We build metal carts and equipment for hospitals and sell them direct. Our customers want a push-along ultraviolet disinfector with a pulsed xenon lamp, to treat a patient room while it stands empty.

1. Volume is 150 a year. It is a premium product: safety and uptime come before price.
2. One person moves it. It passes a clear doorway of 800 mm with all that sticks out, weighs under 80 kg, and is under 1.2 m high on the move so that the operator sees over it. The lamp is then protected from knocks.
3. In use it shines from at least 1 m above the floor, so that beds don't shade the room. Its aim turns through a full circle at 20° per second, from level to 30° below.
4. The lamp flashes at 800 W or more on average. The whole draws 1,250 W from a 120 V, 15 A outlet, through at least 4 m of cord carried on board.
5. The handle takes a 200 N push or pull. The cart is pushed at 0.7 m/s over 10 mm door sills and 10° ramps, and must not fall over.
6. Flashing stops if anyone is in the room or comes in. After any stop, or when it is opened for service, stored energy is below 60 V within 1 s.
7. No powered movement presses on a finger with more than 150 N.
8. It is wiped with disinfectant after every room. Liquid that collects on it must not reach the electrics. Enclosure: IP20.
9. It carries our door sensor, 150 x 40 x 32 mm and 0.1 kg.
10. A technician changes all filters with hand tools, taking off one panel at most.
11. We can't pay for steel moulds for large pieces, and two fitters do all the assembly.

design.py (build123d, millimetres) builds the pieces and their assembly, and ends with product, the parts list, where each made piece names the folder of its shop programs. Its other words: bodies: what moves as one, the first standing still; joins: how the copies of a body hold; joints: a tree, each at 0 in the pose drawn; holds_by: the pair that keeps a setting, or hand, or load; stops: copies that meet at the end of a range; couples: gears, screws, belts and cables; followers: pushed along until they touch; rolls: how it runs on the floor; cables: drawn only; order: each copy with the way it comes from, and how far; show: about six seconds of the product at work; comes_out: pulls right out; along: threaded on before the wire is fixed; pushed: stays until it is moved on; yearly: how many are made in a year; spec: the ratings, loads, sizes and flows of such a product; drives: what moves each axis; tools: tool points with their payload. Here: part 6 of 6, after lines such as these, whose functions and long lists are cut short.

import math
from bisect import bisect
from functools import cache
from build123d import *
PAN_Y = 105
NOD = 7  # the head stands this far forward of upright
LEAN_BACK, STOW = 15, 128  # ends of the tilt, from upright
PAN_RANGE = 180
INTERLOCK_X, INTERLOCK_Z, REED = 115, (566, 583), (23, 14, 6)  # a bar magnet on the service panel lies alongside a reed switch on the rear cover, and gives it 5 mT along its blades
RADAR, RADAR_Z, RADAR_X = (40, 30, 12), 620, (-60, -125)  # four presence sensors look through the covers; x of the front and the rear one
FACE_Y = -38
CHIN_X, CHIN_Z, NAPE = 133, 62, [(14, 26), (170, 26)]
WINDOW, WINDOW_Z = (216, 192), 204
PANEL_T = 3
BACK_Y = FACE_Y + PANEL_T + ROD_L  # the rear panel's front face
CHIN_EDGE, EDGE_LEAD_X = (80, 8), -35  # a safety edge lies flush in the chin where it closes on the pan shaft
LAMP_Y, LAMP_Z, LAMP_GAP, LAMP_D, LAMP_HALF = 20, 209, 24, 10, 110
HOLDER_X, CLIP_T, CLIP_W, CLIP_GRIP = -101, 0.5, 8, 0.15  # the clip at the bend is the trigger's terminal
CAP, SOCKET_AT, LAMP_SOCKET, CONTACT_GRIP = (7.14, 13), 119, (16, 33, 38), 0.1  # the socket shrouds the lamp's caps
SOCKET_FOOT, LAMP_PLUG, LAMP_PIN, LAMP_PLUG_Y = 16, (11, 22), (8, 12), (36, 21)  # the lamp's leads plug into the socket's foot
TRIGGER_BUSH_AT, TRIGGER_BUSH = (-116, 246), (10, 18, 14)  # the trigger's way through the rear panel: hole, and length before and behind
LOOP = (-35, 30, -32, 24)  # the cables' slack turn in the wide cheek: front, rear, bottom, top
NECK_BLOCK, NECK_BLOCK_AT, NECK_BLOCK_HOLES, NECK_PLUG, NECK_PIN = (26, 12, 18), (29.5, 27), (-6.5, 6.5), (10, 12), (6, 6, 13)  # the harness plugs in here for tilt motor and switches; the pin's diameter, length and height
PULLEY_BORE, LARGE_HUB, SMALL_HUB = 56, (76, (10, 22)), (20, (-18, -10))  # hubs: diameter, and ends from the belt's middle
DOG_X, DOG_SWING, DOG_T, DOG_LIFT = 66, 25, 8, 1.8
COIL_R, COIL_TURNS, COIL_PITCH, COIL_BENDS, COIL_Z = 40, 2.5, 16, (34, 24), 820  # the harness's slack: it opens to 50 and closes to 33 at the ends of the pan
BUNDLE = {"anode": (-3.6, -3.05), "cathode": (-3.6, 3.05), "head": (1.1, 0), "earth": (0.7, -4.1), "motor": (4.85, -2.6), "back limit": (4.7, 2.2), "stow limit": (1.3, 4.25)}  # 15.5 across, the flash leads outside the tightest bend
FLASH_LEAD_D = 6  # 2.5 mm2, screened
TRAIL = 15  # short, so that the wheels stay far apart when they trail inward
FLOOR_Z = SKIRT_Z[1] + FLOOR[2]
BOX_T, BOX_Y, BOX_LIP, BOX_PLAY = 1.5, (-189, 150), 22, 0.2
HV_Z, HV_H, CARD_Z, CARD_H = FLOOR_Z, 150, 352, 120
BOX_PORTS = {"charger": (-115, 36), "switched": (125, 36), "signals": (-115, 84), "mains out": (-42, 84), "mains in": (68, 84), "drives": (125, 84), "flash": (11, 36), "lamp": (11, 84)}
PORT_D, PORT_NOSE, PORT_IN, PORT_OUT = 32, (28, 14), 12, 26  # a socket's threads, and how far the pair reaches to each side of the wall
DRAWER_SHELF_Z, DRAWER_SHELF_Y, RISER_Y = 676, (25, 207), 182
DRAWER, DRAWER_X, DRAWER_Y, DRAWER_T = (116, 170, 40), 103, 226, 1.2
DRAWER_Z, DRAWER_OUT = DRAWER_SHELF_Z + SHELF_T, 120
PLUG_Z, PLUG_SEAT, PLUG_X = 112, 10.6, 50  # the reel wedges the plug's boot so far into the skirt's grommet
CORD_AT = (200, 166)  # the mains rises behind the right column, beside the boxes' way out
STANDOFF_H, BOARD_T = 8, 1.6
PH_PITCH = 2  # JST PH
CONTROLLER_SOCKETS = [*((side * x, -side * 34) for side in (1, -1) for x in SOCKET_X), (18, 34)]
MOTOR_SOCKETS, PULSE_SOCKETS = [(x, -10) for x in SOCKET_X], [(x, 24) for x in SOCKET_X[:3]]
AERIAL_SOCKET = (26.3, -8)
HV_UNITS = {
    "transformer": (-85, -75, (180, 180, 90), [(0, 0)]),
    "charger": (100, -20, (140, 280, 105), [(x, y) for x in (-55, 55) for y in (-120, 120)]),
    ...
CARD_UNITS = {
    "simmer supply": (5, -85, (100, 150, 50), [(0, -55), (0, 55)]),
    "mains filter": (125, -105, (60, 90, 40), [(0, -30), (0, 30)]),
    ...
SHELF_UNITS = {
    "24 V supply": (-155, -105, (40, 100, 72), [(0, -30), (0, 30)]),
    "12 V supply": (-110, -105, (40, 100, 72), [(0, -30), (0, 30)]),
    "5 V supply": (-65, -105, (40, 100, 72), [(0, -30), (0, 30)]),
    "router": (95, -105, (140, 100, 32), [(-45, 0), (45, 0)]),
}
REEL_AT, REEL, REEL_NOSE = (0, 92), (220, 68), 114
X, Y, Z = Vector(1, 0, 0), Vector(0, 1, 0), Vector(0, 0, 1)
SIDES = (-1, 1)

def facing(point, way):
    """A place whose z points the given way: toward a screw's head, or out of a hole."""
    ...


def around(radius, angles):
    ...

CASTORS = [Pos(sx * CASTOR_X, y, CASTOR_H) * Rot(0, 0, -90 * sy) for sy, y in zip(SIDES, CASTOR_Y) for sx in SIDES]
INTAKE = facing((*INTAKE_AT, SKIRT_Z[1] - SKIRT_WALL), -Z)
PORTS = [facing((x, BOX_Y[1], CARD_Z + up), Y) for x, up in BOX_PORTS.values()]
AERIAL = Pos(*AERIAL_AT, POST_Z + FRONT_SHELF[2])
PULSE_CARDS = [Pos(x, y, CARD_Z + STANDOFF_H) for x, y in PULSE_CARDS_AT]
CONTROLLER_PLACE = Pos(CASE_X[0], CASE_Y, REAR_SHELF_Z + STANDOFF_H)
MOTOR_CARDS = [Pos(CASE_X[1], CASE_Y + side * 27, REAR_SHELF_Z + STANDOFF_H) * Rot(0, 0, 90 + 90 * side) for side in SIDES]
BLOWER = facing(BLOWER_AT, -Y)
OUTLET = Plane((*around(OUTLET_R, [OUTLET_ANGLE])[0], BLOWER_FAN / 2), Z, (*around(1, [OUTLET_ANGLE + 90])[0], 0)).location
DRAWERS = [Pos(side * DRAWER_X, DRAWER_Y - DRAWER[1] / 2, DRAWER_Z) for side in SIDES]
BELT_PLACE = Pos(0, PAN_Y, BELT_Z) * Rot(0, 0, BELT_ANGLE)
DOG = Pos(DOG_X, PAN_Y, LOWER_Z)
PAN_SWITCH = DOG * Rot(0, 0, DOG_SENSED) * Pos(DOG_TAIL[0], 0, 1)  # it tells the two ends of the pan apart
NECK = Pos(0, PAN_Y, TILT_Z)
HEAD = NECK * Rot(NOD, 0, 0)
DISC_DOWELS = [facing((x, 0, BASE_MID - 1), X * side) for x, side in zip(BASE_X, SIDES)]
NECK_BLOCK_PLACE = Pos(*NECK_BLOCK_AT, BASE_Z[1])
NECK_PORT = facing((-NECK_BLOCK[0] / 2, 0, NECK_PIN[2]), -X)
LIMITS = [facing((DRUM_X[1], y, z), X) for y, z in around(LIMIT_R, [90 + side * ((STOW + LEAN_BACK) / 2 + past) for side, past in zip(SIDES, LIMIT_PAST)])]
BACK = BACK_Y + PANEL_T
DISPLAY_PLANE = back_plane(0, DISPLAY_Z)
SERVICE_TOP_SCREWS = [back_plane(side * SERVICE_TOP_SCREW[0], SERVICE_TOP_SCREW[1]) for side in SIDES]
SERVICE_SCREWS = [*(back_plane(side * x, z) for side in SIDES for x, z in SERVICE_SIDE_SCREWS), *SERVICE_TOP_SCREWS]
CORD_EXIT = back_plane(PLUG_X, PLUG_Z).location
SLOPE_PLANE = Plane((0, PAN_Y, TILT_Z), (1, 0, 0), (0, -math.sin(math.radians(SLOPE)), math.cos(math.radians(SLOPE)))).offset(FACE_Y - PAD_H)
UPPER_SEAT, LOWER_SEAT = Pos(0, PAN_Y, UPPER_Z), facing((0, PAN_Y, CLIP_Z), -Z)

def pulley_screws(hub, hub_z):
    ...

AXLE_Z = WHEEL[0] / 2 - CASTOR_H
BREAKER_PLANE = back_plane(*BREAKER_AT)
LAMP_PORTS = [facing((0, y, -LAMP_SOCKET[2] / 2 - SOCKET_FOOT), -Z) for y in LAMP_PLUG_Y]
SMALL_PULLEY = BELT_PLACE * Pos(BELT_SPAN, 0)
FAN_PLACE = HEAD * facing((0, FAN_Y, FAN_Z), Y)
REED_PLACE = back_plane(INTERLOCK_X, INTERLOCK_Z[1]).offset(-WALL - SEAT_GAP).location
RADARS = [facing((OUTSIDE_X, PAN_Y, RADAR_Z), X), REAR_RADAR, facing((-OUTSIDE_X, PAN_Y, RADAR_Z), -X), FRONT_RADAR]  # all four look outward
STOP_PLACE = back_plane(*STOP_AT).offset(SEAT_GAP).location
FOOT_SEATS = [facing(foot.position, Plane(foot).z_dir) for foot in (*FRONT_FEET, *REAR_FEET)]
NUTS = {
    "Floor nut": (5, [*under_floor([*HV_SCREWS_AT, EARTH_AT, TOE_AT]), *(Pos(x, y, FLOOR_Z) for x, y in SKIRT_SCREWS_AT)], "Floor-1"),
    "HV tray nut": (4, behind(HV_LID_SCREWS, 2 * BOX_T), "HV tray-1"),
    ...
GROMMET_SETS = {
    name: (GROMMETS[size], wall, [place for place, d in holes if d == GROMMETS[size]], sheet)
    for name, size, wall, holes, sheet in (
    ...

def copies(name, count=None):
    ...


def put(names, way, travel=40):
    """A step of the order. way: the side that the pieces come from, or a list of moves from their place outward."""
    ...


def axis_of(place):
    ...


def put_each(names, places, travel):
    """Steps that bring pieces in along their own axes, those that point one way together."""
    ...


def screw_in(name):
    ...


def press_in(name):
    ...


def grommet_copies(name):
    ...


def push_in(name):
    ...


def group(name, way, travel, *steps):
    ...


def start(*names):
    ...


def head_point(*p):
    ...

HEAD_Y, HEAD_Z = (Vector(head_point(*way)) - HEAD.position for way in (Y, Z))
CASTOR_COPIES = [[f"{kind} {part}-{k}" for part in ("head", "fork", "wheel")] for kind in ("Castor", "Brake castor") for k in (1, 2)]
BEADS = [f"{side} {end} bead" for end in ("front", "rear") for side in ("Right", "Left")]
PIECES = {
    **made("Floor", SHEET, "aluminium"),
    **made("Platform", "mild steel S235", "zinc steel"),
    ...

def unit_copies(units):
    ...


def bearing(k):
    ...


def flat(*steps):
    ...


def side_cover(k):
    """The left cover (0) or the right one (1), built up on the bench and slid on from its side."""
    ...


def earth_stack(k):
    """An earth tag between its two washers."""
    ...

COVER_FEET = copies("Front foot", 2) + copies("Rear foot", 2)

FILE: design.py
CABINET_SEAMS = [
    *((f"{side} {piece}-1", other) for side in ("Right", "Left") for piece, other in (("strap", f"{side} tape-1"), ("tape", "Front cover-1"), ("shoulder", "Liner-1"))),
    *((f"{name}-1", other) for name in BEADS for side, end, _ in [name.split()] for other in (f"{side} shoulder-1", f"{end.title()} cover-1")),
    *(pair for pad, foot, cover in zip(copies("Foot pad", 4), COVER_FEET, ("Left cover-1", "Right cover-1") * 2) for pair in ((pad, foot), (pad, cover))),
    *((f"{side} tab-1", f"{side} cover-1") for side in ("Front", "Right", "Left")),
    *((f"{end} {piece}-1", other) for end in ("Front", "Rear") for piece in ("ledge", "seal") for other in ("Liner-1", f"{end} cover-1")),
    *(pair for k, side in enumerate(("Left", "Right"), 1) for pair in ((f"Cleat-{k}", "Liner-1"), (f"Cleat-{k}", f"{side} shoulder-1"), (f"Rim seal-{k}", f"{side} rim-1"))),
    *((f"{side} rim bed-1", f"{side} {piece}-1") for side in ("Right", "Left") for piece in ("rim", "cover")),
    *zip(copies("Presence sensor", 4), ("Column-2", "Sensor tape-1", "Column-1", "Sensor tape-2")), ("Sensor tape-1", "Rear cover-1"), ("Sensor tape-2", "Front cover-1"),
    ("Drain tube-1", "Front ledge-1"), ("Seal plate-1", "Liner-1"), ("Stow pad-1", "Liner-1"), ("Stow pad-2", "Liner-1"), ("Panel switch-1", "Rear cover-1"), ("Magnet tape-1", "Service panel-1"), ("Panel magnet-1", "Magnet tape-1"),
]
SHELL_BOSSES, TRIGGER_WIRES, LAMP_CONTACTS = copies("Upper boss", 2) + copies("Lower boss", 2), copies("Trigger wire", 2), copies("Lamp contact", 2)
BOX_SOCKETS, BOX_PLUGS = (copies("Box " + part, len(PORTS) - 2) + copies("Flash " + part, 2) for part in ("socket", "plug"))

# With only the service panel off, the louvres' mats are drawn out by their tabs. The card box, its plugs pulled and its four screws taken out from the sides, slides out at the back, and after it the high-voltage lid.
# The intake's filter pulls off the platform, under the skirt's front, and the head's off the nape. Handle and side covers unscrew with head, liner, front and rear covers left on.
# The harness is made up with all its plugs, and fed upward by the small ones; guide, gland and grommet are then closed round it. The head lifts off with its two lamp plugs, one signal plug and its earth undone.
# The belt runs round the pan shaft: it is tightened from the deck, through three plugged holes, and changed with the pan joint on the bench.
ORDER = flat(
    start("Floor-1"), press_in("Floor nut"), push_in("Floor grommet"), put(copies("Column", 2) + copies("Post", 2), Z), screw_in("Foot screw"),
    put(copies("Side slot nut", 4)[:2], Z, 140), put(copies("Side slot nut", 4)[2:], Z, 480),
    earth_stack(1), screw_in("Earth screw"), screw_in("Toe screw"),
    group("skirt", -Z, 150, start("Skirt-1"), push_in("Cord grommet"), put(["Fan-2", "Fan rotor-2"], -Z, 140), screw_in("Intake screw"), put("Intake duct-1", -Z, 70), screw_in("Duct screw")), screw_in("Skirt screw"),
    put(copies("Pillar", 4), -Z, 150), screw_in("Pillar screw"),
    group("platform", -Z, 130, start("Platform-1"), put("Cord reel-1", Z), screw_in("Reel screw"),
          group("counterweight", Z, 20, start("Counterweight-1"), put(copies("Dowel", 6)[4:], -Z, 15)), screw_in("Counterweight screw")),
    *(put(castor, -Z, 80) for castor in CASTOR_COPIES),
    put("Intake filter-1", -Z, 20), put("Mains plug-1", axis_of(CORD_EXIT), 20),  # wired on once the cord is through its grommet
    group("high-voltage tray", Z, 720, start("HV tray-1"), press_in("HV tray nut"), push_in("HV grommet"), put(unit_copies(HV_UNITS), Z, 160), screw_in("Transformer screw"), screw_in("HV unit screw")),
    screw_in("HV box screw"), put("HV lid-1", Z, 720), screw_in("HV lid screw"),
    group("front shelf", Z, 200, start("Front shelf-1"), put(unit_copies(SHELF_UNITS), Z), screw_in("Shelf unit screw"), put("Aerial-1", Z, 15), put("Aerial nut-1", -Z, 12),
          group("hood", -Z, 20, start("Exhaust hood-1"), put(copies("Hood insert", 2), Z, 10), put("Hose clip-4", Z, 25)), screw_in("Hood screw")),
    screw_in("Post screw"),
    group("rear shelf", Z, 400, start("Rear shelf-1"), press_in("Rear shelf nut"), press_in("Case nut"), put(copies("Card standoff", 12), -Z, 10), put(["Controller-1", *copies("Motor card", 2)], Z), screw_in("Card screw"),
          put(copies("Card case", 2), Z), screw_in("Case screw"), put(copies("Rubber mount", 4), Z), screw_in("Mount screw"), put("Blower bracket-1", Z), screw_in("Bracket screw"), put("Blower-1", -Y, 80), screw_in("Blower screw"),
          earth_stack(4), screw_in("Blower earth screw"), put("Sounder-1", Z, 25), screw_in("Sounder screw")),
    screw_in("Rear shelf screw"), put("Hose clip-3", axis_of(BLOWER * OUTLET), 20), {"put": ["Exhaust hose-1"], "in_place": "threaded"},  # the hoses are bent into place and pushed on their spouts
    group("drawer shelf", Z, 240, start("Drawer shelf-1"), press_in("Drawer shelf nut"), press_in("Sleeve nut"), push_in("Harness grommet"), push_in("Large grommet"),
          put(copies("Catch", 2), Z), screw_in("Catch screw"), put(copies("Drawer sleeve", 2), Z, 50), screw_in("Sleeve screw")),
    screw_in("Drawer shelf screw"),
    group("pan joint", Z, 200, start("Upper stringer-1"), put(bearing(1), Z), put("Encoder reader-1", -Z), screw_in("Pan reader screw"), put("Pan shaft-1", Z, 110), put("Encoder ring-1", -Z, 80),
          group("large pulley", -Z, 70, start("Large pulley-1"), put("Stop pin-1", -Z, 12)), put_each(copies("Large set screw", 2), [BELT_PLACE * p for p in pulley_screws(*LARGE_HUB)], 14),
          {"put": ["Belt-1"], "in_place": "wound"},  # the endless belt is slipped over the flanges
          group("lower stringer", -Z, 70, start("Lower stringer-1"), put(["Lower bearing outer-1", "Lower bearing inner-1"], -Z), put(["Dowel-3", "Dowel-4"], Z, 12), put("Limit switch-3", -Z, 20),
                put("Dog washer-1", Z, 5), group("stop dog", Z, 12, start("Stop dog-1"), put("Magnet-2", -Z, 5)), put("Dog screw-1", Z, 22)),
          group("pan motor", -Y, 70, start("Motor plate-1"), put(["Pan motor-1", "Pan motor shaft-1"], -Z), screw_in("Pan motor screw"), put("Small pulley-1", Z), put_each(copies("Small set screw", 2), [SMALL_PULLEY * p for p in pulley_screws(*SMALL_HUB)], 8)),
          screw_in("Motor plate screw"), put("Circlip-1", -Z, 12), put(copies("Harness guide", 2), -Z, 35), screw_in("Guide screw"), put("Plenum-1", -Z), screw_in("Plenum screw"), put("Cable gland-1", -Z, 12)),
    screw_in("Stringer screw"), put("Hose clip-1", -Z, 30), put("Hose clip-2", -Y, 30), {"put": ["Hose-1"], "in_place": "threaded"},
    put(["Slot nut-1", "Slot nut-3"], Z, 70), put(["Slot nut-2", "Slot nut-4"], Z, 40), put("Presence sensor-1", X, 15), put("Presence sensor-3", -X, 15), put(copies("Deck shim", 4), Z, 5),
    group("cabinet", Z, 900, start("Liner-1"), put("Right shoulder-1", X), put("Left shoulder-1", -X), put(copies("Cleat", 2), -SLOPE_PLANE.z_dir, 15), put(["Front ledge-1", "Rear ledge-1"], -Z, 40),
          put([name + "-1" for name in BEADS[:2]], -Y, 10), put("Front cover-1", -Y, 120), put([name + "-1" for name in BEADS[2:]], Y, 10), put("Rear cover-1", Y), put("Front tab-1", Y, 10),
          put("Front seal-1", SLOPE_PLANE.y_dir, 10), put("Rear seal-1", -Y, 10), put("Sensor tape-2", Y, 15), put("Presence sensor-4", Y, 15), put_each(copies("Service insert", 8)[6:], [p.location for p in SERVICE_TOP_SCREWS], 6),
          put(["Right tape-1", "Left tape-1"], Y, 40), put(["Right strap-1", "Left strap-1"], Y, 40), put(copies("Stow pad", 2), SLOPE_PLANE.z_dir, 10), put("Display-1", DISPLAY_PLANE.z_dir, 30), screw_in("Display screw"),
          put("Stop button-1", axis_of(STOP_PLACE), 30), put("Stop contacts-1", -Vector(axis_of(STOP_PLACE)), 20), put("Breaker-1", -BREAKER_PLANE.z_dir, 20), screw_in("Breaker screw"), put("Panel switch-1", -Y, 10)),
    screw_in("Deck screw"), screw_in("Ledge screw"), put("Seal plate-1", Z, 80), put("Wiper-1", Z, 80), put(copies("Key plug", 3), Z, 8), put("Sensor tape-1", -Y, 15), put("Presence sensor-2", -Y, 15), {"put": ["Drain tube-1"], "in_place": "threaded"},
    group("card box", Y, 440, start("Card tray-1"), press_in("Card tray nut"), put(copies("Pulse card standoff", 8), -Z, 10), put(BOX_SOCKETS, Y, 15), put(copies("Socket nut", len(PORTS)), -Y, 15),
          put(unit_copies(CARD_UNITS), Z, 130), screw_in("Card unit screw"), put(copies("Pulse card", 2), Z, 130), screw_in("Pulse card screw"),
          group("card lid", Z, 130, start("Card lid-1"), press_in("Card lid nut")), screw_in("Card lid screw")),
    screw_in("Card box screw"), put(BOX_PLUGS, Y, 15), side_cover(0), side_cover(1), put_each(copies("Side screw"), FOOT_SEATS, 60), screw_in("Tab screw"), screw_in("Rim screw"),
    put(copies("Handle spacer", 4), Y, 90),
    group("handle", Y, 40, start("Handle bar-1"), put("Handle bracket-1", -X), put("Handle bracket-2", X), screw_in("Bar screw")), screw_in("Handle screw"),
    group("tilt joint", Z, 120, start("Tilt base-1"), put("Drum rib-1", Z), screw_in("Rib screw"), earth_stack(3), screw_in("Neck earth screw"), put("Neck block-1", Z), screw_in("Neck block screw"),
          put_each(copies("Dowel", 2), DISC_DOWELS, 12),
          group("duct disc", X, 20, start("Duct disc-1"), put(copies("Limit switch", 2), X, 30)), screw_in("Duct disc screw"),
          group("tilt motor", -X, 150, start("Tilt motor-1", "Tilt motor shaft-1"), put("Key-1", HEAD_Y, 6), put("Motor disc-1", -X), screw_in("Tilt motor screw")), screw_in("Motor disc screw"),
          group("left cheek", -X, 20, start("Left cheek-1"), put(bearing(2), X, 15)), put("Drive hub-1", -X, 30), screw_in("Hub screw"), put("Hub washer-1", -X, 10), screw_in("Hub end screw"),
          group("right cheek", X, 30, start("Right cheek-1"), put(bearing(3), -X, 15), put("Magnet-1", -X, 5), put("Encoder reader-2", X, 50), screw_in("Tilt reader screw")),
          put("Encoder ring-2", X), put("Cheek cover-1", X, 10), screw_in("Cover screw")),
    screw_in("Shaft screw"), put("Neck plug-1", -X, 10), put("Front skin-1", -Y, 60), put("Rear skin-1", Y, 60), screw_in("Skin screw"),
    group("lamp house", HEAD_Z, 70, start("Rear panel-1"), group("baffle", -HEAD_Y, 20, start("Chin baffle-1"), press_in("Baffle nut"), put("Chin edge-1", -HEAD_Y, 10)), screw_in("Baffle screw"),
          press_in("Earth nut"), push_in("Head grommet"), push_in("Small grommet"), put("Trigger bush-1", HEAD_Y, 25), earth_stack(2), screw_in("Head earth screw"), put("Junction block-1", HEAD_Y), screw_in("Junction screw"),
          put("Reflector-1", -HEAD_Y), put(copies("Fan spacer", 4), HEAD_Y), put("Air box-1", HEAD_Y), put(["Fan-1", "Fan rotor-1"], HEAD_Y), screw_in("Fan screw"),
          put(["Trigger transformer-1", "Thermostat-1"], HEAD_Y), screw_in("Reflector screw"),
          put([*copies("Spacer rod", 4), "Camera-1", "Switch post-1", "Lamp holder-1", *copies("Heat sink", 2)], -HEAD_Y, 90), put(["Lamp socket-1", *LAMP_CONTACTS], -HEAD_Y, 90), screw_in("Fitting screw"),
          put("Panel switch-2", -HEAD_Y, 15),
          put("Lamp clip-1", -HEAD_Y, 70), screw_in("Clip screw"), group("lamp", -HEAD_Y, 70, start("Lamp-1"), {"put": TRIGGER_WIRES, "in_place": "wound"})),
    screw_in("Cheek screw"), put(copies("Lamp plug", 2), -HEAD_Z, 14),
    group("shell", HEAD_Y, 180, start("Head shell-1"), put(["Right jaw-1", "Left jaw-1"], -HEAD_Y, 90), put(SHELL_BOSSES, -HEAD_Y, 20), put(copies("Shell insert", 2) + copies("Boss insert", 2), -HEAD_Y, 10)),
    screw_in("Shell screw"), screw_in("Boss screw"), put("Nape filter-1", [-HEAD_Y * 2.5, -HEAD_Z * 10, HEAD_Y * 5 - HEAD_Z * 30]), put(copies("Nape rivet", 2), -HEAD_Z, 15),
    group("face", -HEAD_Y, 30, start("Face panel-1"), put([*copies("Window stud", 8), "Earth stud-1"], -HEAD_Y, 20), earth_stack(5), put("Earth stud nut-1", HEAD_Y, 12),
          *(put(name, HEAD_Y, 20) for name in ("Window spacer-1", "Window gasket-1", "Window-1", "Window gasket-2", "Window clamp-1", copies("Window nut", 8), "Magnet tape-2", "Panel magnet-2"))),
    screw_in("Face screw"),
    *(step for k in (1, 2) for step in group(f"drawer {k}", Y, DRAWER[1] + 10, start(f"Drawer-{k}"), put(f"Drawer pull-{k}", Y), put(copies("Pull screw")[2 * k - 2:2 * k], -Y, 8), [put("Door tag-1", Z, 45)] * (k == 1))),
    put_each(copies("Service washer", 8), [p.location for p in SERVICE_SCREWS], 6), group("service panel", Y, 40, start("Service panel-1"), put("Magnet tape-1", -Y, 10), put("Panel magnet-1", -Y, 10)), screw_in("Service screw"),
)

NECK_PARTS = [
    *(name + "-1" for name in ("Pan shaft", "Circlip", "Large pulley", "Stop pin", "Wiper", "Neck block", "Neck plug", "Lower bearing inner", "Tilt base", "Motor disc", "Duct disc", "Drum rib", "Tilt motor", "Front skin", "Rear skin")),
    "Earth tag-3", "Earth washer-3", "Earth washer-8", *copies("Bearing inner", 3),
    *(c for name in ("Large set screw", "Encoder ring", "Dowel", "Limit switch", "Harness guide") for c in copies(name, 2)),
    *(c for name in ("Shaft", "Motor disc", "Duct disc", "Neck earth", "Neck block", "Guide", "Rib", "Tilt motor", "Skin") for c in copies(name + " screw")),
]
HEAD_PARTS = [
    *(name + "-1" for name in ("Left cheek", "Right cheek", "Cheek cover", "Drive hub", "Tilt motor shaft", "Key", "Magnet", "Rear panel", "Chin baffle", "Reflector", "Lamp", "Lamp holder", "Lamp clip", "Lamp socket", "Fan", "Camera",
                               "Trigger transformer", "Thermostat", "Junction block", "Face panel", "Window", "Window spacer", "Window clamp", "Head shell", "Right jaw", "Left jaw", "Hub washer", "Earth nut", "Head grommet",
                               "Chin edge", "Air box", "Nape filter", "Trigger bush", "Earth stud", "Earth stud nut", "Switch post")),
    "Small grommet-3", "Panel switch-2", "Panel magnet-2", "Magnet tape-2",
    "Earth tag-5", *(f"Earth washer-{k}" for k in (2, 5, 7, 10)), *copies("Fan spacer", 4),
    "Bearing outer-2", "Bearing outer-3", "Encoder reader-2", "Earth tag-2", *SHELL_BOSSES, *TRIGGER_WIRES, *LAMP_CONTACTS, *copies("Spacer rod", 4), *copies("Window stud", 8), *copies("Window nut", 8), *copies("Baffle nut"),
    *(c for name in ("Small grommet", "Heat sink", "Window gasket", "Shell insert", "Boss insert", "Nape rivet", "Lamp plug") for c in copies(name, 2)),
    *(c for name in ("Hub", "Hub end", "Junction", "Head earth", "Clip", "Tilt reader", "Cover", "Fitting", "Baffle", "Fan", "Reflector", "Cheek", "Face", "Shell", "Boss") for c in copies(name + " screw")),
]

PRESSED = [
    *((c, sheet) for name, (_, _, sheet) in NUTS.items() for c in copies(name)),
    *((c, "Card tray-1") for c in copies("Pulse card standoff", 8)),
    *((c, "Rear shelf-1") for c in copies("Card standoff", 12)),
    *((c, "Face panel-1") for c in (*copies("Window stud", 8), "Earth stud-1")),
    *zip(copies("Rim insert", 8), ["Left rim-1"] * 4 + ["Right rim-1"] * 4),
    *((c, "Lamp socket-1") for c in copies("Lamp plug", 2)), ("Neck plug-1", "Neck block-1"), ("Wiper-1", "Pan shaft-1"),
    *zip(copies("Boss insert", 2) + copies("Shell insert", 2), SHELL_BOSSES),  # the knurled inserts are set with heat
    *zip(copies("Service insert", 8), ["Left cover-1"] * 3 + ["Right cover-1"] * 3 + ["Rear cover-1"] * 2),
    *((c, "Exhaust hood-1") for c in copies("Hood insert", 2)),
    *zip(copies("Bearing outer", 3), ("Upper stringer-1", "Left cheek-1", "Right cheek-1")),
    *zip(copies("Bearing inner", 3), ("Pan shaft-1", "Motor disc-1", "Duct disc-1")),
    ("Lower bearing outer-1", "Lower stringer-1"), ("Lower bearing inner-1", "Pan shaft-1"), ("Stop pin-1", "Large pulley-1"),
    *zip(copies("Dowel", 6), ["Tilt base-1"] * 2 + ["Lower stringer-1"] * 2 + ["Counterweight-1"] * 2),
]
GLUED = [
    *CABINET_SEAMS, *((c, "Head shell-1") for c in ("Right jaw-1", "Left jaw-1", *SHELL_BOSSES)),
    ("Panel switch-2", "Switch post-1"), ("Magnet tape-2", "Face panel-1"), ("Panel magnet-2", "Magnet tape-2"),
    ("Encoder ring-1", "Pan shaft-1"), ("Chin edge-1", "Chin baffle-1"), ("Trigger bush-1", "Rear panel-1"), ("Encoder ring-2", "Duct disc-1"), ("Magnet-1", "Right cheek-1"), ("Magnet-2", "Stop dog-1"),
]
SNAPPED = [
    ("Circlip-1", "Pan shaft-1"), *((c, sheet) for name, (*_, sheet) in GROMMET_SETS.items() for c in grommet_copies(name)),
    *((c, "Liner-1") for c in copies("Key plug", 3)), *((c, "Rear panel-1") for c in copies("Nape rivet", 2)),
]
CLAMPED = [
    ("Hose-1", "Plenum-1"), ("Hose-1", "Blower-1"), ("Exhaust hose-1", "Blower-1"), ("Exhaust hose-1", "Exhaust hood-1"),
    *zip(copies("Hose clip", 4), ["Hose-1"] * 2 + ["Exhaust hose-1"] * 2), *(("Lamp-1", c) for c in ("Lamp clip-1", *LAMP_CONTACTS)),
]
TIED, RESTING, CLINGING = [(c, "Lamp-1") for c in TRIGGER_WIRES], [("Door tag-1", "Drawer-1")], [("Intake filter-1", "Platform-1")]


def hinge(name, on, moves, place, **more):
    return {"name": name, "type": "hinge", "on": on, "moves": moves, "at": list(place.position), "axis": list(axis_of(place)), **more}


def cable(d, colour, *corners):
    """A cable that bends round each of its corners. A body's name among them holds for those that follow, which are measured on that body."""
    body, points = "frame", []
    for corner in corners:
        if isinstance(corner, str):
            body = corner
        else:
            points.append((body, ({"frame": Pos(), "neck": NECK, "head": HEAD}[body] * Pos(*corner)).position))
    runs = [b - a for (_, a), (_, b) in zip(points, points[1:])]
    turns = [0, *(math.tan(math.radians(a.get_angle(b)) / 2) for a, b in zip(runs, runs[1:])), 0]
    through = [(*points[0], runs[0])]
    for k, (body, point) in enumerate(points[1:-1], 1):
        if turns[k] < 0.001:
            through.append((body, point, runs[k]))
            continue
        radius = min(3.6 * d, *(0.98 * runs[j].length / (turns[j] + turns[j + 1]) for j in (k - 1, k)))
        before, after = runs[k - 1].normalized(), runs[k].normalized()
        bulge = (after - before).normalized() * radius * (math.hypot(1, turns[k]) - 1)
        through += [(body, point - before * radius * turns[k], before), (body, point + bulge, before + after), (body, point + after * radius * turns[k], after)]
    through.append((*points[-1], runs[-1]))
    return {"d": d, "finish": colour + " rubber", "through": [[body, list(point), list(way.normalized())] for body, point, way in through]}


def on(place, *spot):
    return tuple((place * Pos(*spot)).position)


def socket(board, spot, rise=20):
    """Two corners: on a board's socket, and above it."""
    return [on(board, *spot, BOARD_T + z) for z in (0, rise)]


def on_controller(k, rise=20, pins=0):
    """pins: how many pitches from the socket's middle the lead enters its plug."""
    return socket(CONTROLLER_PLACE * Pos(0, pins * PH_PITCH), CONTROLLER_SOCKETS[k], rise)


def on_motor_card(card, k, rise=20):
    return socket(MOTOR_CARDS[card], MOTOR_SOCKETS[k], rise)


def on_pulse_card(card, k, rise=30):
    return socket(PULSE_CARDS[card], PULSE_SOCKETS[k], rise)


def to_y(corners, y):
    """The corners, and one more, level with the last, at y."""
    return [*corners, (corners[-1][0], y, corners[-1][2])]


def port(name, dx, dz, y):
    """Two corners: on a pole of one of the card box's connectors, and in line with it at y, which lies inside the box or behind it."""
    x, up = BOX_PORTS[name]
    return to_y([(x + dx, BOX_Y[1] + (PORT_OUT if y > BOX_Y[1] else -PORT_IN), CARD_Z + up + dz)], y)


def coil(offset):
    """A cable's way through the harness's slack coil, as (point, way) from the gland up to the shaft. offset: from the bundle's middle, in the shaft."""
    (first, last), long = COIL_BENDS, 2 * math.pi * COIL_R * COIL_TURNS
    fall = COIL_PITCH / (2 * math.pi * COIL_R)
    runs = [(first * (1 - math.cos(a)), first * math.sin(a), math.pi / 2 - a) for a in map(math.radians, (0, 30, 60))]  # way round, drop and slope
    runs += [(u, first + fall * (u - first), math.atan(fall)) for u in (first, *(COIL_R * math.pi / 4 * k for k in range(2, round(8 * COIL_TURNS))), long - last)]
    runs += [(long - last * (1 - math.sin(a)), runs[-1][1] + last * (1 - math.cos(a)), a) for a in map(math.radians, (45, 90))]
    way = []
    for u, drop, slope in runs:
        turn = math.degrees(u / COIL_R)
        middle = Vector(*around(COIL_R * math.sin(math.radians(min(turn, 90))), [turn - 90])[0], -drop)
        heading = Vector(*around(1, [turn + min(turn, 90) - 90])[0])
        onward, aside = heading * math.cos(slope) - Z * math.sin(slope), Z.cross(heading)
        way.insert(0, (Vector(0, PAN_Y, COIL_Z) + middle + aside * offset[0] + aside.cross(onward) * offset[1], -onward))
    return way


def harness(d, colour, name, below, top, *above):
    """A cable of the bundle: up to the gland, through the coil, with a quarter twist up the pan shaft to top in the drum, and on."""
    way = coil(BUNDLE[name])
    foot = way[0][0]
    lay = [on(Rot(0, 0, turn), *BUNDLE[name], z) for turn, z in ((0, -165), (0, -150), (45, -125), (90, -100))]
    lower = cable(d, colour, *below, (foot.X, foot.Y, DRAWER_SHELF_Z - 36), (foot.X, foot.Y, DRAWER_Z + 10))
    upper = cable(d, colour, "neck", *lay, (*top[:2], -55), top, *above)
    return {**lower, "through": [*lower["through"], *(["frame", list(point), list(onward)] for point, onward in way), *upper["through"]]}


def into_the_head(y, z, x, to):
    """Corners along the tilt motor, through the duct disc, and once round the tilt axis in the wide cheek."""
    front, rear, bottom, top = LOOP
    return [(41, y, z), (62, y, -14), "head", (x, to, -14), (x, to, top), (x, front, top), (x, front, bottom), (x, rear, bottom), (x, rear, 103)]


def to_neck_plug(k):
    """Corners from the shaft's mouth to the plug beside the tilt motor."""
    x, y, z = on(NECK_BLOCK_PLACE * NECK_PORT, 0, 0, NECK_PLUG[1])
    dy, dz = around(2.2, [120 * k - 120])[0]
    return [(-9 - 3.7 * k, 6 - 2 * k, -23), (-9 - 3.7 * k, y + dy, z + dz), (x, y + dy, z + dz)]


def from_neck_block(x, *corners):
    """Corners from a socket on top of the neck's block."""
    return ["neck", on(NECK_BLOCK_PLACE, x, 2, NECK_BLOCK[2]), *corners]


def on_radar(k, side):
    """Two corners: on a presence sensor's socket, and in line with it."""
    return [on(RADARS[k], side * (RADAR[0] / 2 + reach), 0, RADAR[2] / 2) for reach in (0, 30)]


LAMP_LEADS = [[on(Pos(SOCKET_AT, 0, LAMP_Z) * place, 0, 0, LAMP_PLUG[1] + reach) for reach in (16, 0)] for place in LAMP_PORTS]
LIMIT_ENDS = [[on(place, 0, 0, -24 - reach) for reach in (18, 0)] for place in LIMITS]


# Mains, 120 V 10.5 A: plug, cord reel, 15 A breaker on the rear cover, filter and terminal block; from there the three DC supplies and the blower, and, through the contactor, the transformer.
# Flash, 3 kV, 650 A peak and 17 A rms, 30 J in 45 us at 30 Hz: transformer and charger (0.6 A mean); then, all in 2.5 mm2, capacitor, choke, switch module, and a pair of screened leads to the lamp, their screens earthed at the card box.
# 24 V 6.5 A: the intake fan; through the controller's fuse, pulse cards, head fan, trigger, sounder and both coils; through the contactor, the dump relay's coil and the switch module; through the drive relay, the motor cards (each fused, 1.25 A peak).
#   The front card has the pan motor, its encoder and the stop dog's switch; the rear card has the tilt motor, its brake and both limit switches, by way of the neck's plug.
# 12 V 3 A: router, and, by way of a fuse on the controller, camera and presence sensors. 5 V 5 A: controller and, fused, display and tilt encoder.
# The head cable carries camera, fan, trigger, thermostat with face switch, tilt encoder and the chin's safety edge.
# Thermostat and face switch (in series in the head), stop button and the service panel's switch feed the coils of contactor and drive relay. Any of them cuts charger and drives and drops the dump relay, which brings the capacitor under 60 V in 0.4 s
#   (its own bleeder alone takes 53 s); blower and fans run on.
# The four presence sensors' contacts lie in the contactor's coil circuit alone: with a person in the room the head can be raised and stowed, but the capacitor stays dumped. The controller drops the contactor too
#   when the door tag reports someone or has not been heard for a second, takes it up again only at a new start, and sounds a warning for 15 s before that.
# Earth: from the reel straight to the chassis floor; and by way of the terminal block to the blower, and up the shaft to the tilt base, the head's rear panel and its face.
CABLES = [
    cable(8, "black", (PLUG_X, REEL_AT[1] + REEL_NOSE, PLUG_Z), on(CORD_EXIT, 0, 0, -PLUG_SEAT)),
    cable(8, "black", (103, 130, 140), (*CORD_AT, 140), (*CORD_AT, 570), (60, 172, 640), (7, 176, 640), (7, 176, 738), (116, 176, 738), (116, 176, 770)),
    cable(6, "black", (124, 190, 770), (124, 190, 734), (7, 187, 734), (7, 187, 620), (68, 205, 540), *port("mains in", 0, 0, 205)[::-1]),
    cable(6, "black", *port("mains in", 0, 0, 110), (78, 60, 436), (110, -80, 436), (110, -80, 393.5)),
    cable(6, "black", (140, -130, 393.5), (140, -130, 430), (-60, -20, 430), (-60, 60, 430), (-60, 60, 403.5)),
    cable(6, "black", (-20, 60, 403.5), (-20, 60, 456), (125, 60, 456), (125, 60, 428.5)),
    *(cable(d, colour, *port("mains out", dx, dz, y), (-42 + dx, y, 403.5)) for d, colour, dx, dz, y in ((6, "black", -5, 4, 56), (5, "black", 4, 4, 56), (3, "green", 0, -5, 68))),
    cable(6, "black", *port("mains out", -5, 4, 200), (-47, 200, 503), (-65, 0, 503), (-65, -55, 503)),
    *(cable(4, "black", (x - 7, -155, 510), (x - 7, -180, 510), (x - 38, -180, 510), (x - 38, -155, 510)) for x in (-65, -110)),
    cable(5, "black", *port("mains out", 4, 4, 210), (-38, 210, 480), (-105, 200, 530), (-105, 150, 600), (-105, 95, 600)),
    cable(3, "green", (107, 115, 140), (CORD_AT[0], CORD_AT[1] - 6.3, 140), (CORD_AT[0], CORD_AT[1] - 6.3, 208), (150, 172, 208), (-80, 185, FLOOR_Z + 2), (-115, 185, FLOOR_Z + 2)),
    cable(2.5, "green", *port("mains out", -8, -4, 188), (-58, 188, 470), (-125, 175, 530), (-125, 160, 560), (-125, 112, 580), (-125, 96, 580)),
    harness(2.5, "green", "earth", [*port("mains out", 8, -4, 190), (-30, 190, 560)], (13, -12, -18.6), (22, -17, -18.6), (28, -20.5, -23.6)),
    cable(2.5, "green", "neck", (34.5, -20.5, -23.6), (41, -15, -19.6), *into_the_head(-14.5, -19.6, 109.5, -12)[1:], (111, 40, 118), (113, 42.5, 129)),
    cable(2.5, "green", "head", (119, 42.5, 134), (138, 40, 134), (138, -14, 140), (138, -14, 168), (135, 28, 168), (131, 28, 124), (131, -20, 126), (134, -22, 144), (138, -32.5, 155)),  # its loop lets the face be held aside while its earth nut is turned
    *(cable(d, colour, *port("switched", 0, dz, 87.5)) for d, colour, dz in ((7, "black", 4), (3, "grey", -9))),
    cable(3, "grey", *port("drives", 8, 5, 75), (133, 75, 428.5)),
    cable(4, "grey", *port("drives", -8, -4, 102), (68, 102, 384), (68, 73, 384)),
    *(cable(d, "grey", (102.5, y, 372), (76, y, 372)) for d, y in ((4, 30), (3, 55))),
    cable(7, "black", *port("switched", 0, 4, 205), (100, 205, 314), (100, 100, 314), (-40, -75, 314), (-40, -75, 285.5)),
    cable(3, "grey", *port("switched", 0, -9, 192), (94, 192, 314), (94, 128, 314), (94, 128, 225), (-28, 128, 225), (-28, 117, 225)),
    cable(7, "black", (5, -75, 250), (30, -75, 250)),
    cable(4, "red", (30, 20, 290), (-30, 20, 302), (-55, 55, 302), (-82, 55, 302)),
    cable(4, "white", (30, 5, 290), (-50, 5, 302), (-135, 5, 302), (-135, 52, 302)),
    cable(FLASH_LEAD_D, "red", (-85, 55, 305.5), (-85, 55, 327), (-34, 42, 327), (-34, 42, 245.5)),
    cable(FLASH_LEAD_D, "red", (-10, 42, 245.5), (-10, 42, 314), (-18, 120, 314), (-18, 198, 314), (11, 198, 345), *port("flash", 0, -4, 198)[::-1]),
    cable(FLASH_LEAD_D, "white", (-135, 55, 305.5), (-135, 55, 335), (-70, 70, 335), (-26, 95, 314), (-26, 206, 314), (11, 206, 350), *port("flash", 0, 4, 206)[::-1]),
    cable(3, "red", (-85, 58, 302), (-85, 100, 302), (-36, 100, 290), (-36, 100, 245.5)),
    cable(3, "red", (-48, 104, 208), (-63, 104, 208)),
    cable(3, "white", (-143, 109, 217.5), (-143, 109, 302), (-135, 80, 302), (-135, 58, 302)),
    *(cable(FLASH_LEAD_D, colour, *port("flash", 0, dz, -10)) for colour, dz in (("red", -4), ("white", 4))),
    *(cable(FLASH_LEAD_D, colour, *port("lamp", 0, dz, y), (11, y, 403.5)) for colour, dz, y in (("red", 4, -32), ("white", -4, -22))),
    harness(FLASH_LEAD_D, "red", "anode", [*port("lamp", 0, 4, 198), (1, 198, 560)], (6, -9, -22.8), *into_the_head(-9, -22.8, 121.5, 1), *LAMP_LEADS[0]),
    harness(FLASH_LEAD_D, "white", "cathode", [*port("lamp", 0, -4, 206), (8, 206, 560)], (0, -2.8, -23), *into_the_head(-2.8, -23, 115, 6), *LAMP_LEADS[1]),
    *(cable(3, "grey", (x, -55, z), (x, -42, z), *to_y(on_controller(k, z - 524.6), -42)[::-1]) for k, (x, z) in enumerate(((-155, 546), (-110, 542), (-65, 538)))),
    *(cable(1.5, colour, (x, -186, 175), (x, -205, 175), (x, -205, 480), (x - 103, -190, 530), (x - 103, -155, 530)) for colour, x in (("red", -43), ("black", -47))),
    cable(3, "grey", (-100, -55, 512), (-100, -42, 512), (40, -42, 512), (40, -55, 512)),
    cable(4, "blue", (70, -55, 508), (70, -40, 508), *to_y(on_controller(3), -40)[::-1]),
    cable(1.5, "black", *socket(CONTROLLER_PLACE, AERIAL_SOCKET, 12), (78, -2, 536), (78, -49, 536), (150, -49, 536), (150, -48, 498), on(AERIAL, -6, 0, 5)),
    cable(3, "grey", *to_y(on_controller(4), -24), *to_y(on_motor_card(0, 0), -24)[::-1]),
    cable(3, "grey", *to_y(on_controller(5, 11), 120), *to_y(on_motor_card(1, 0, 11), 120)[::-1]),
    cable(4, "grey", (-165, -55, 506), (-165, 0, 506), (-108, 192, 500), *port("signals", 7, -5, 192)[::-1]),
    cable(4, "grey", *port("signals", 7, -5, 112), (-60, 112, 372), (110, 112, 372), (110, 87.5, 372)),
    cable(4, "grey", (110, 12.5, 380), (110, -30, 380), (55, -30, 380)),
    cable(4, "grey", *port("drives", -8, -4, 192), (112, 192, 504), (134, 60, 504), (134, -40, 504), *to_y(on_motor_card(0, 1), -40)[::-1]),
    cable(4, "grey", *port("drives", 0, -6, 200), *to_y(on_motor_card(1, 1), 200)[::-1]),
    cable(4, "grey", *to_y(on_motor_card(0, 2), -30), (142, -30, 590), (32, 8, 650), (32, 8, 720), (32, 25, 803.5), (7.5, 25, 803.5)),
    cable(3, "grey", *to_y(on_motor_card(0, 3), -38), (150, -38, 596), (41, 10, 660), (41, 10, 720), (41, 45, 770), (41, 45, 879), (41, 92, 879)),
    cable(3, "grey", *to_y(on_motor_card(0, 4), -28), (158, -28, 602), (50, 12, 664), (50, 12, 720), (62, 45, 750), on(PAN_SWITCH, 0, 0, -54), on(PAN_SWITCH, 0, 0, -24)),
    harness(4, "grey", "motor", [*to_y(on_motor_card(1, 2), 163), (120, 163, 600), (20, 155, 606)], *to_neck_plug(0)),
    *(harness(3.2, "grey", name, [*to_y(on_motor_card(1, 3 + k), 157 - 5 * k), (110 - 8 * k, 157 - 5 * k, 590), (14, 147 - 5 * k, 600)], *to_neck_plug(k + 1)) for k, name in enumerate(("back limit", "stow limit"))),
    cable(4, "grey", *from_neck_block(-8, (21.5, 29, 12), (21.5, 13.4, 12))),
    cable(2.5, "grey", *from_neck_block(0, (29.5, 29, 22), (8, 32, 22), (8, 45, 9.2), LIMIT_ENDS[0][1])),
    cable(2.5, "grey", *from_neck_block(8, (37.5, 29, 28), (25, -26, 28), *LIMIT_ENDS[1])),
    cable(3, "grey", *to_y(on_controller(6), 186), (58, 186, 580), (-7, 186, 620), (-7, 186, 742), (-114, 180, 752), (-114, 180, 790)),
    cable(3, "grey", (-126, 180, 790), (-126, 180, 742), (-3, 191, 730), (-3, 191, 640), (70, 204, 590), on(REED_PLACE, REED[0] / 2, 0, -REED[2] / 2)),
    cable(3, "grey", on(REED_PLACE, -REED[0] / 2, 0, -REED[2] / 2), (160, 204, 583), (160, 200, 520), (133, 190, 480), *port("drives", 8, 5, 190)[::-1]),
    cable(3, "grey", *to_y(on_controller(7), 178), (50, 178, 575), (-7, 178, 630), (-7, 178, 720), (-7, 204, 745), (-7, 204, 762)),
    harness(5, "black", "head", [*to_y(on_controller(8), 136), (0, 136, 590)], (1, 7, -22.6), *into_the_head(7, -22.6, 104, 12), (104, 90, 103), (90, 90, 140), (90, 68, 140)),
    cable(3, "grey", *on_controller(10, 15, -1), (62, 100, 539.6), (62, 175, 539.6), (150, 190, 560), (211, 190, RADAR_Z), on_radar(0, 1)[0]),
    cable(3, "grey", *on_radar(0, -1), (211, 55, 650), (211, 160, 655), (150, 200, 655), (-40, 200, 655), *on_radar(1, -1)[::-1]),
    cable(3, "grey", *on_radar(1, 1), (-211, 190, RADAR_Z), *on_radar(2, 1)[::-1]),
    cable(3, "grey", *on_radar(2, -1), (-211, 20, 650), (-205, -100, 650), *on_radar(3, -1)[::-1]),
    *(cable(1.5, colour, *on_controller(10, z - 524.6, pins), (64, 100, z), (64, 112, z), (56, 128, z + 5), (x, 128, z + 5), (x, 100, 526), (x, 75, 526)) for colour, pins, x, z in (("red", 1.5, -14, 547), ("black", 2.5, -10, 545))),
    cable(4, "grey", *to_y(on_controller(9, 15), 184), (34, 184, 486), (34, 218, 486), (-115, 218, 486), *port("signals", 0, 6, 218)[::-1]),
    cable(4, "grey", *port("signals", 0, 6, 110), *to_y(on_pulse_card(1, 0), 60)[::-1]),
    cable(4, "grey", *to_y(on_pulse_card(1, 1), -40), *to_y(on_pulse_card(0, 0), -70)[::-1]),
    cable(3, "grey", *on_pulse_card(0, 2, 26), (-45, -96, 387.6)),
    cable(4, "grey", *to_y(on_pulse_card(1, 2, 26), 60), *port("charger", 0, 0, 110)[::-1]),
    cable(4, "grey", *port("charger", 0, 0, 196), (-150, 196, 345), (-150, 196, 314), (-150, 135, 314), (-150, 135, 280), (60, 135, 280), (60, 120, 280)),
    cable(2.5, "grey", "head", (85, 0, 47), (85, 0, 60), (98, 20, 76), (99, 20, 107), (99, 60, 107), (94, 60, 118)),
    *(cable(1.5, colour, "head", (77, 68, z), (77, 80, z), (46, 80, z)) for colour, z in (("red", 126), ("black", 130))),
    # From the junction block through the thermostat and the face's switch, and back
    cable(1.5, "white", "head", (75.5, 50.5, 162), (75.5, 50.5, 288), (-47, 50.5, 288), (-47, 50.5, 271)),
    cable(1.5, "white", "head", (-47, 53, 271), (-47, 53, 290), (-31.5, 60, 308), (-31.5, -14, 308), (-31.5, -14, 329)),
    cable(1.5, "white", "head", (75.5, 53, 162), (75.5, 53, 288), (-28.5, 60, 288), (-28.5, 60, 308), (-28.5, -14, 308), (-28.5, -14, 329)),
    cable(3, "black", "head", (80, 56, 162), (80, 56, 262), (26, 56, 262)),
    cable(3, "black", "head", (90, 62, 162), (90, 62, 290), (22, 62, 322), (22, 25, 322), (6.7, 25, 331.7)),
    cable(2, "black", "head", (EDGE_LEAD_X, FACE_Y + PANEL_T, CHIN_Z + 2), (EDGE_LEAD_X, -10, CHIN_Z + 2), (EDGE_LEAD_X, 25, CHIN_Z), (EDGE_LEAD_X, 60, CHIN_Z), (80, 60, 64), (80, 60, 118)),
    cable(2.5, "white", "head", (-26, 70, 250), (-70, 74, 246), (-116, 74, 246), (TRIGGER_BUSH_AT[0], BACK + TRIGGER_BUSH[2], TRIGGER_BUSH_AT[1])),
    # The trigger's insulation ends behind the rear panel: a bare nickel tail runs on to the hot clip.
    {**cable(1, "grey", "head", (TRIGGER_BUSH_AT[0], BACK_Y - TRIGGER_BUSH[1], TRIGGER_BUSH_AT[1]), (TRIGGER_BUSH_AT[0], 21, TRIGGER_BUSH_AT[1]), (HOLDER_X, 21, 226.6)), "finish": "nickel"},
]

product = {
    "name": "Pulsed-xenon disinfection robot",
    "yearly": 150,
    "pieces": PIECES,
    "bodies": {
        "frame": ["Floor-1"],
        "neck": NECK_PARTS,
        "head": HEAD_PARTS,
        "pan motor": ["Pan motor shaft-1", "Small pulley-1", *copies("Small set screw", 2)],
        "fan": ["Fan rotor-1"],
        "intake fan": ["Fan rotor-2"],
        "stop dog": ["Stop dog-1", "Magnet-2"],
        "plug": ["Mains plug-1"],
        **{f"{part} {k}": [copy] for k, castor in enumerate(CASTOR_COPIES, 1) for part, copy in zip(("fork", "wheel"), castor[1:])},
        **{f"drawer {k}": [f"Drawer-{k}", f"Drawer pull-{k}", *copies("Pull screw")[2 * k - 2:2 * k], *["Door tag-1"] * (k == 1)] for k in (1, 2)},
    },
    "joins": [[*pair, kind] for kind, pairs in (("press", PRESSED), ("glue", GLUED), ("clamp", CLAMPED), ("snap", SNAPPED), ("tie", TIED), ("rests", RESTING), ("magnet", CLINGING)) for pair in pairs],
    "joints": [
        # The controller pans only with the head between upright and 40 degrees forward, where it clears the shoulders; it leans back and folds only facing the front.
        hinge("pan", "frame", "neck", UPPER_SEAT, range=[-PAN_RANGE, PAN_RANGE]),
        hinge("tilt", "neck", "head", NECK * Rot(0, 90, 0), range=[-LEAN_BACK - NOD, STOW - NOD]),
        hinge("pan motor", "frame", "pan motor", SMALL_PULLEY),
        hinge("pan stop", "frame", "stop dog", DOG, range=[-DOG_SWING, DOG_SWING]),
        hinge("fan", "head", "fan", FAN_PLACE),
        hinge("intake fan", "frame", "intake fan", INTAKE),
        *(hinge(f"swivel {k}", "frame", f"fork {k}", place) for k, place in enumerate(CASTORS, 1)),
        *(hinge(f"wheel {k}", f"fork {k}", f"wheel {k}", facing((place * Pos(TRAIL, 0, AXLE_Z)).position, X)) for k, place in enumerate(CASTORS, 1)),
        *({"name": f"drawer {k}", "type": "slide", "on": "frame", "moves": f"drawer {k}", "at": list(place.position), "axis": [0, 1, 0], "range": [0, DRAWER_OUT], "comes_out": True, "holds_by": [f"Catch-{k}", f"Drawer-{k}"]} for k, place in enumerate(DRAWERS, 1)),
        {**hinge("plug", "frame", "plug", CORD_EXIT), "type": "turn-slide", "range": [0, 2 * PLUG_SEAT], "comes_out": True, "holds_by": ["Cord grommet-1", "Mains plug-1"]},
    ],
    "stops": [
        *({"joint": f"drawer {k}", "at": 0, "between": [f"Drawer-{k}", f"Catch-{k}"]} for k in (1, 2)),
        *({"joint": "pan stop", "at": side * DOG_SWING, "between": ["Stop dog-1", dowel]} for side, dowel in zip(SIDES, ("Dowel-3", "Dowel-4"))),
    ],
    "followers": [{"joint": "pan stop", "between": ["Stop dog-1", "Stop pin-1"], "pushed": True}],
    "couples": [{"follows": "pan motor", "drive": "pan", "between": ["Small pulley-1", "Large pulley-1"], "belt": "Belt-1"}],
    "drives": [
        {"joint": "pan", "by": ["Pan motor-1", "Pan motor shaft-1"], "rated": 9.5, "peak": 10, "speed": 20},
        # Folding, the card gives the motor 0.32 A, or 5.6 N m: with the head's weight, under 90 N on a finger at its flank. From 100 degrees on it gives only what the gears take, so that the head's weight alone,
        # 6.4 N m or 95 N, brings the chin to the shaft; and 5 N on the chin's safety edge turns it back. The brake slips at 15 N m, which spares key and gears and lets a hand lift the head.
        {"joint": "tilt", "by": ["Tilt motor-1", "Tilt motor shaft-1"], "rated": 15, "peak": 22, "speed": 20, "brake": True},
        *({"joint": joint, "by": [f"Fan-{k}", f"Fan rotor-{k}"], "rated": 0.006, "peak": 0.01, "speed": 18000} for k, joint in enumerate(("fan", "intake fan"), 1)),
    ],
    "tools": [{"on": "Window-1", "at": head_point(0, FACE_Y, WINDOW_Z), "payload_kg": 0}],
    "rolls": {"along": [0, -1, 0], "wheels": [[f"wheel {k}", wheel] for k, (*_, wheel) in enumerate(CASTOR_COPIES, 1)]},
    "cables": CABLES,
    "order": ORDER,
    "show": [
        {"move": {"tilt": STOW - NOD}, "seconds": 1},
        {"move": {"roll": 300}, "seconds": 1},
        {"move": {"tilt": 0}, "seconds": 1},
        {"light": True, "seconds": 0.3},
        {"move": {"pan": -100, "tilt": 12, "fan": 1080, "intake fan": 1080}, "seconds": 1},
        {"move": {"pan": 100, "tilt": -NOD, "fan": 2880, "intake fan": 2880}, "seconds": 1.6},
        {"move": {"pan": 0, "tilt": 0, "fan": 3960, "intake fan": 3960}, "seconds": 1},
    ],
    "spec": {"grams": 65000, "volts": 120, "watts": 1250, "ip": 20, "loads": [{"on": "Handle bar-1", "newtons": 200, "way": [0, -1, 0]}]},
}
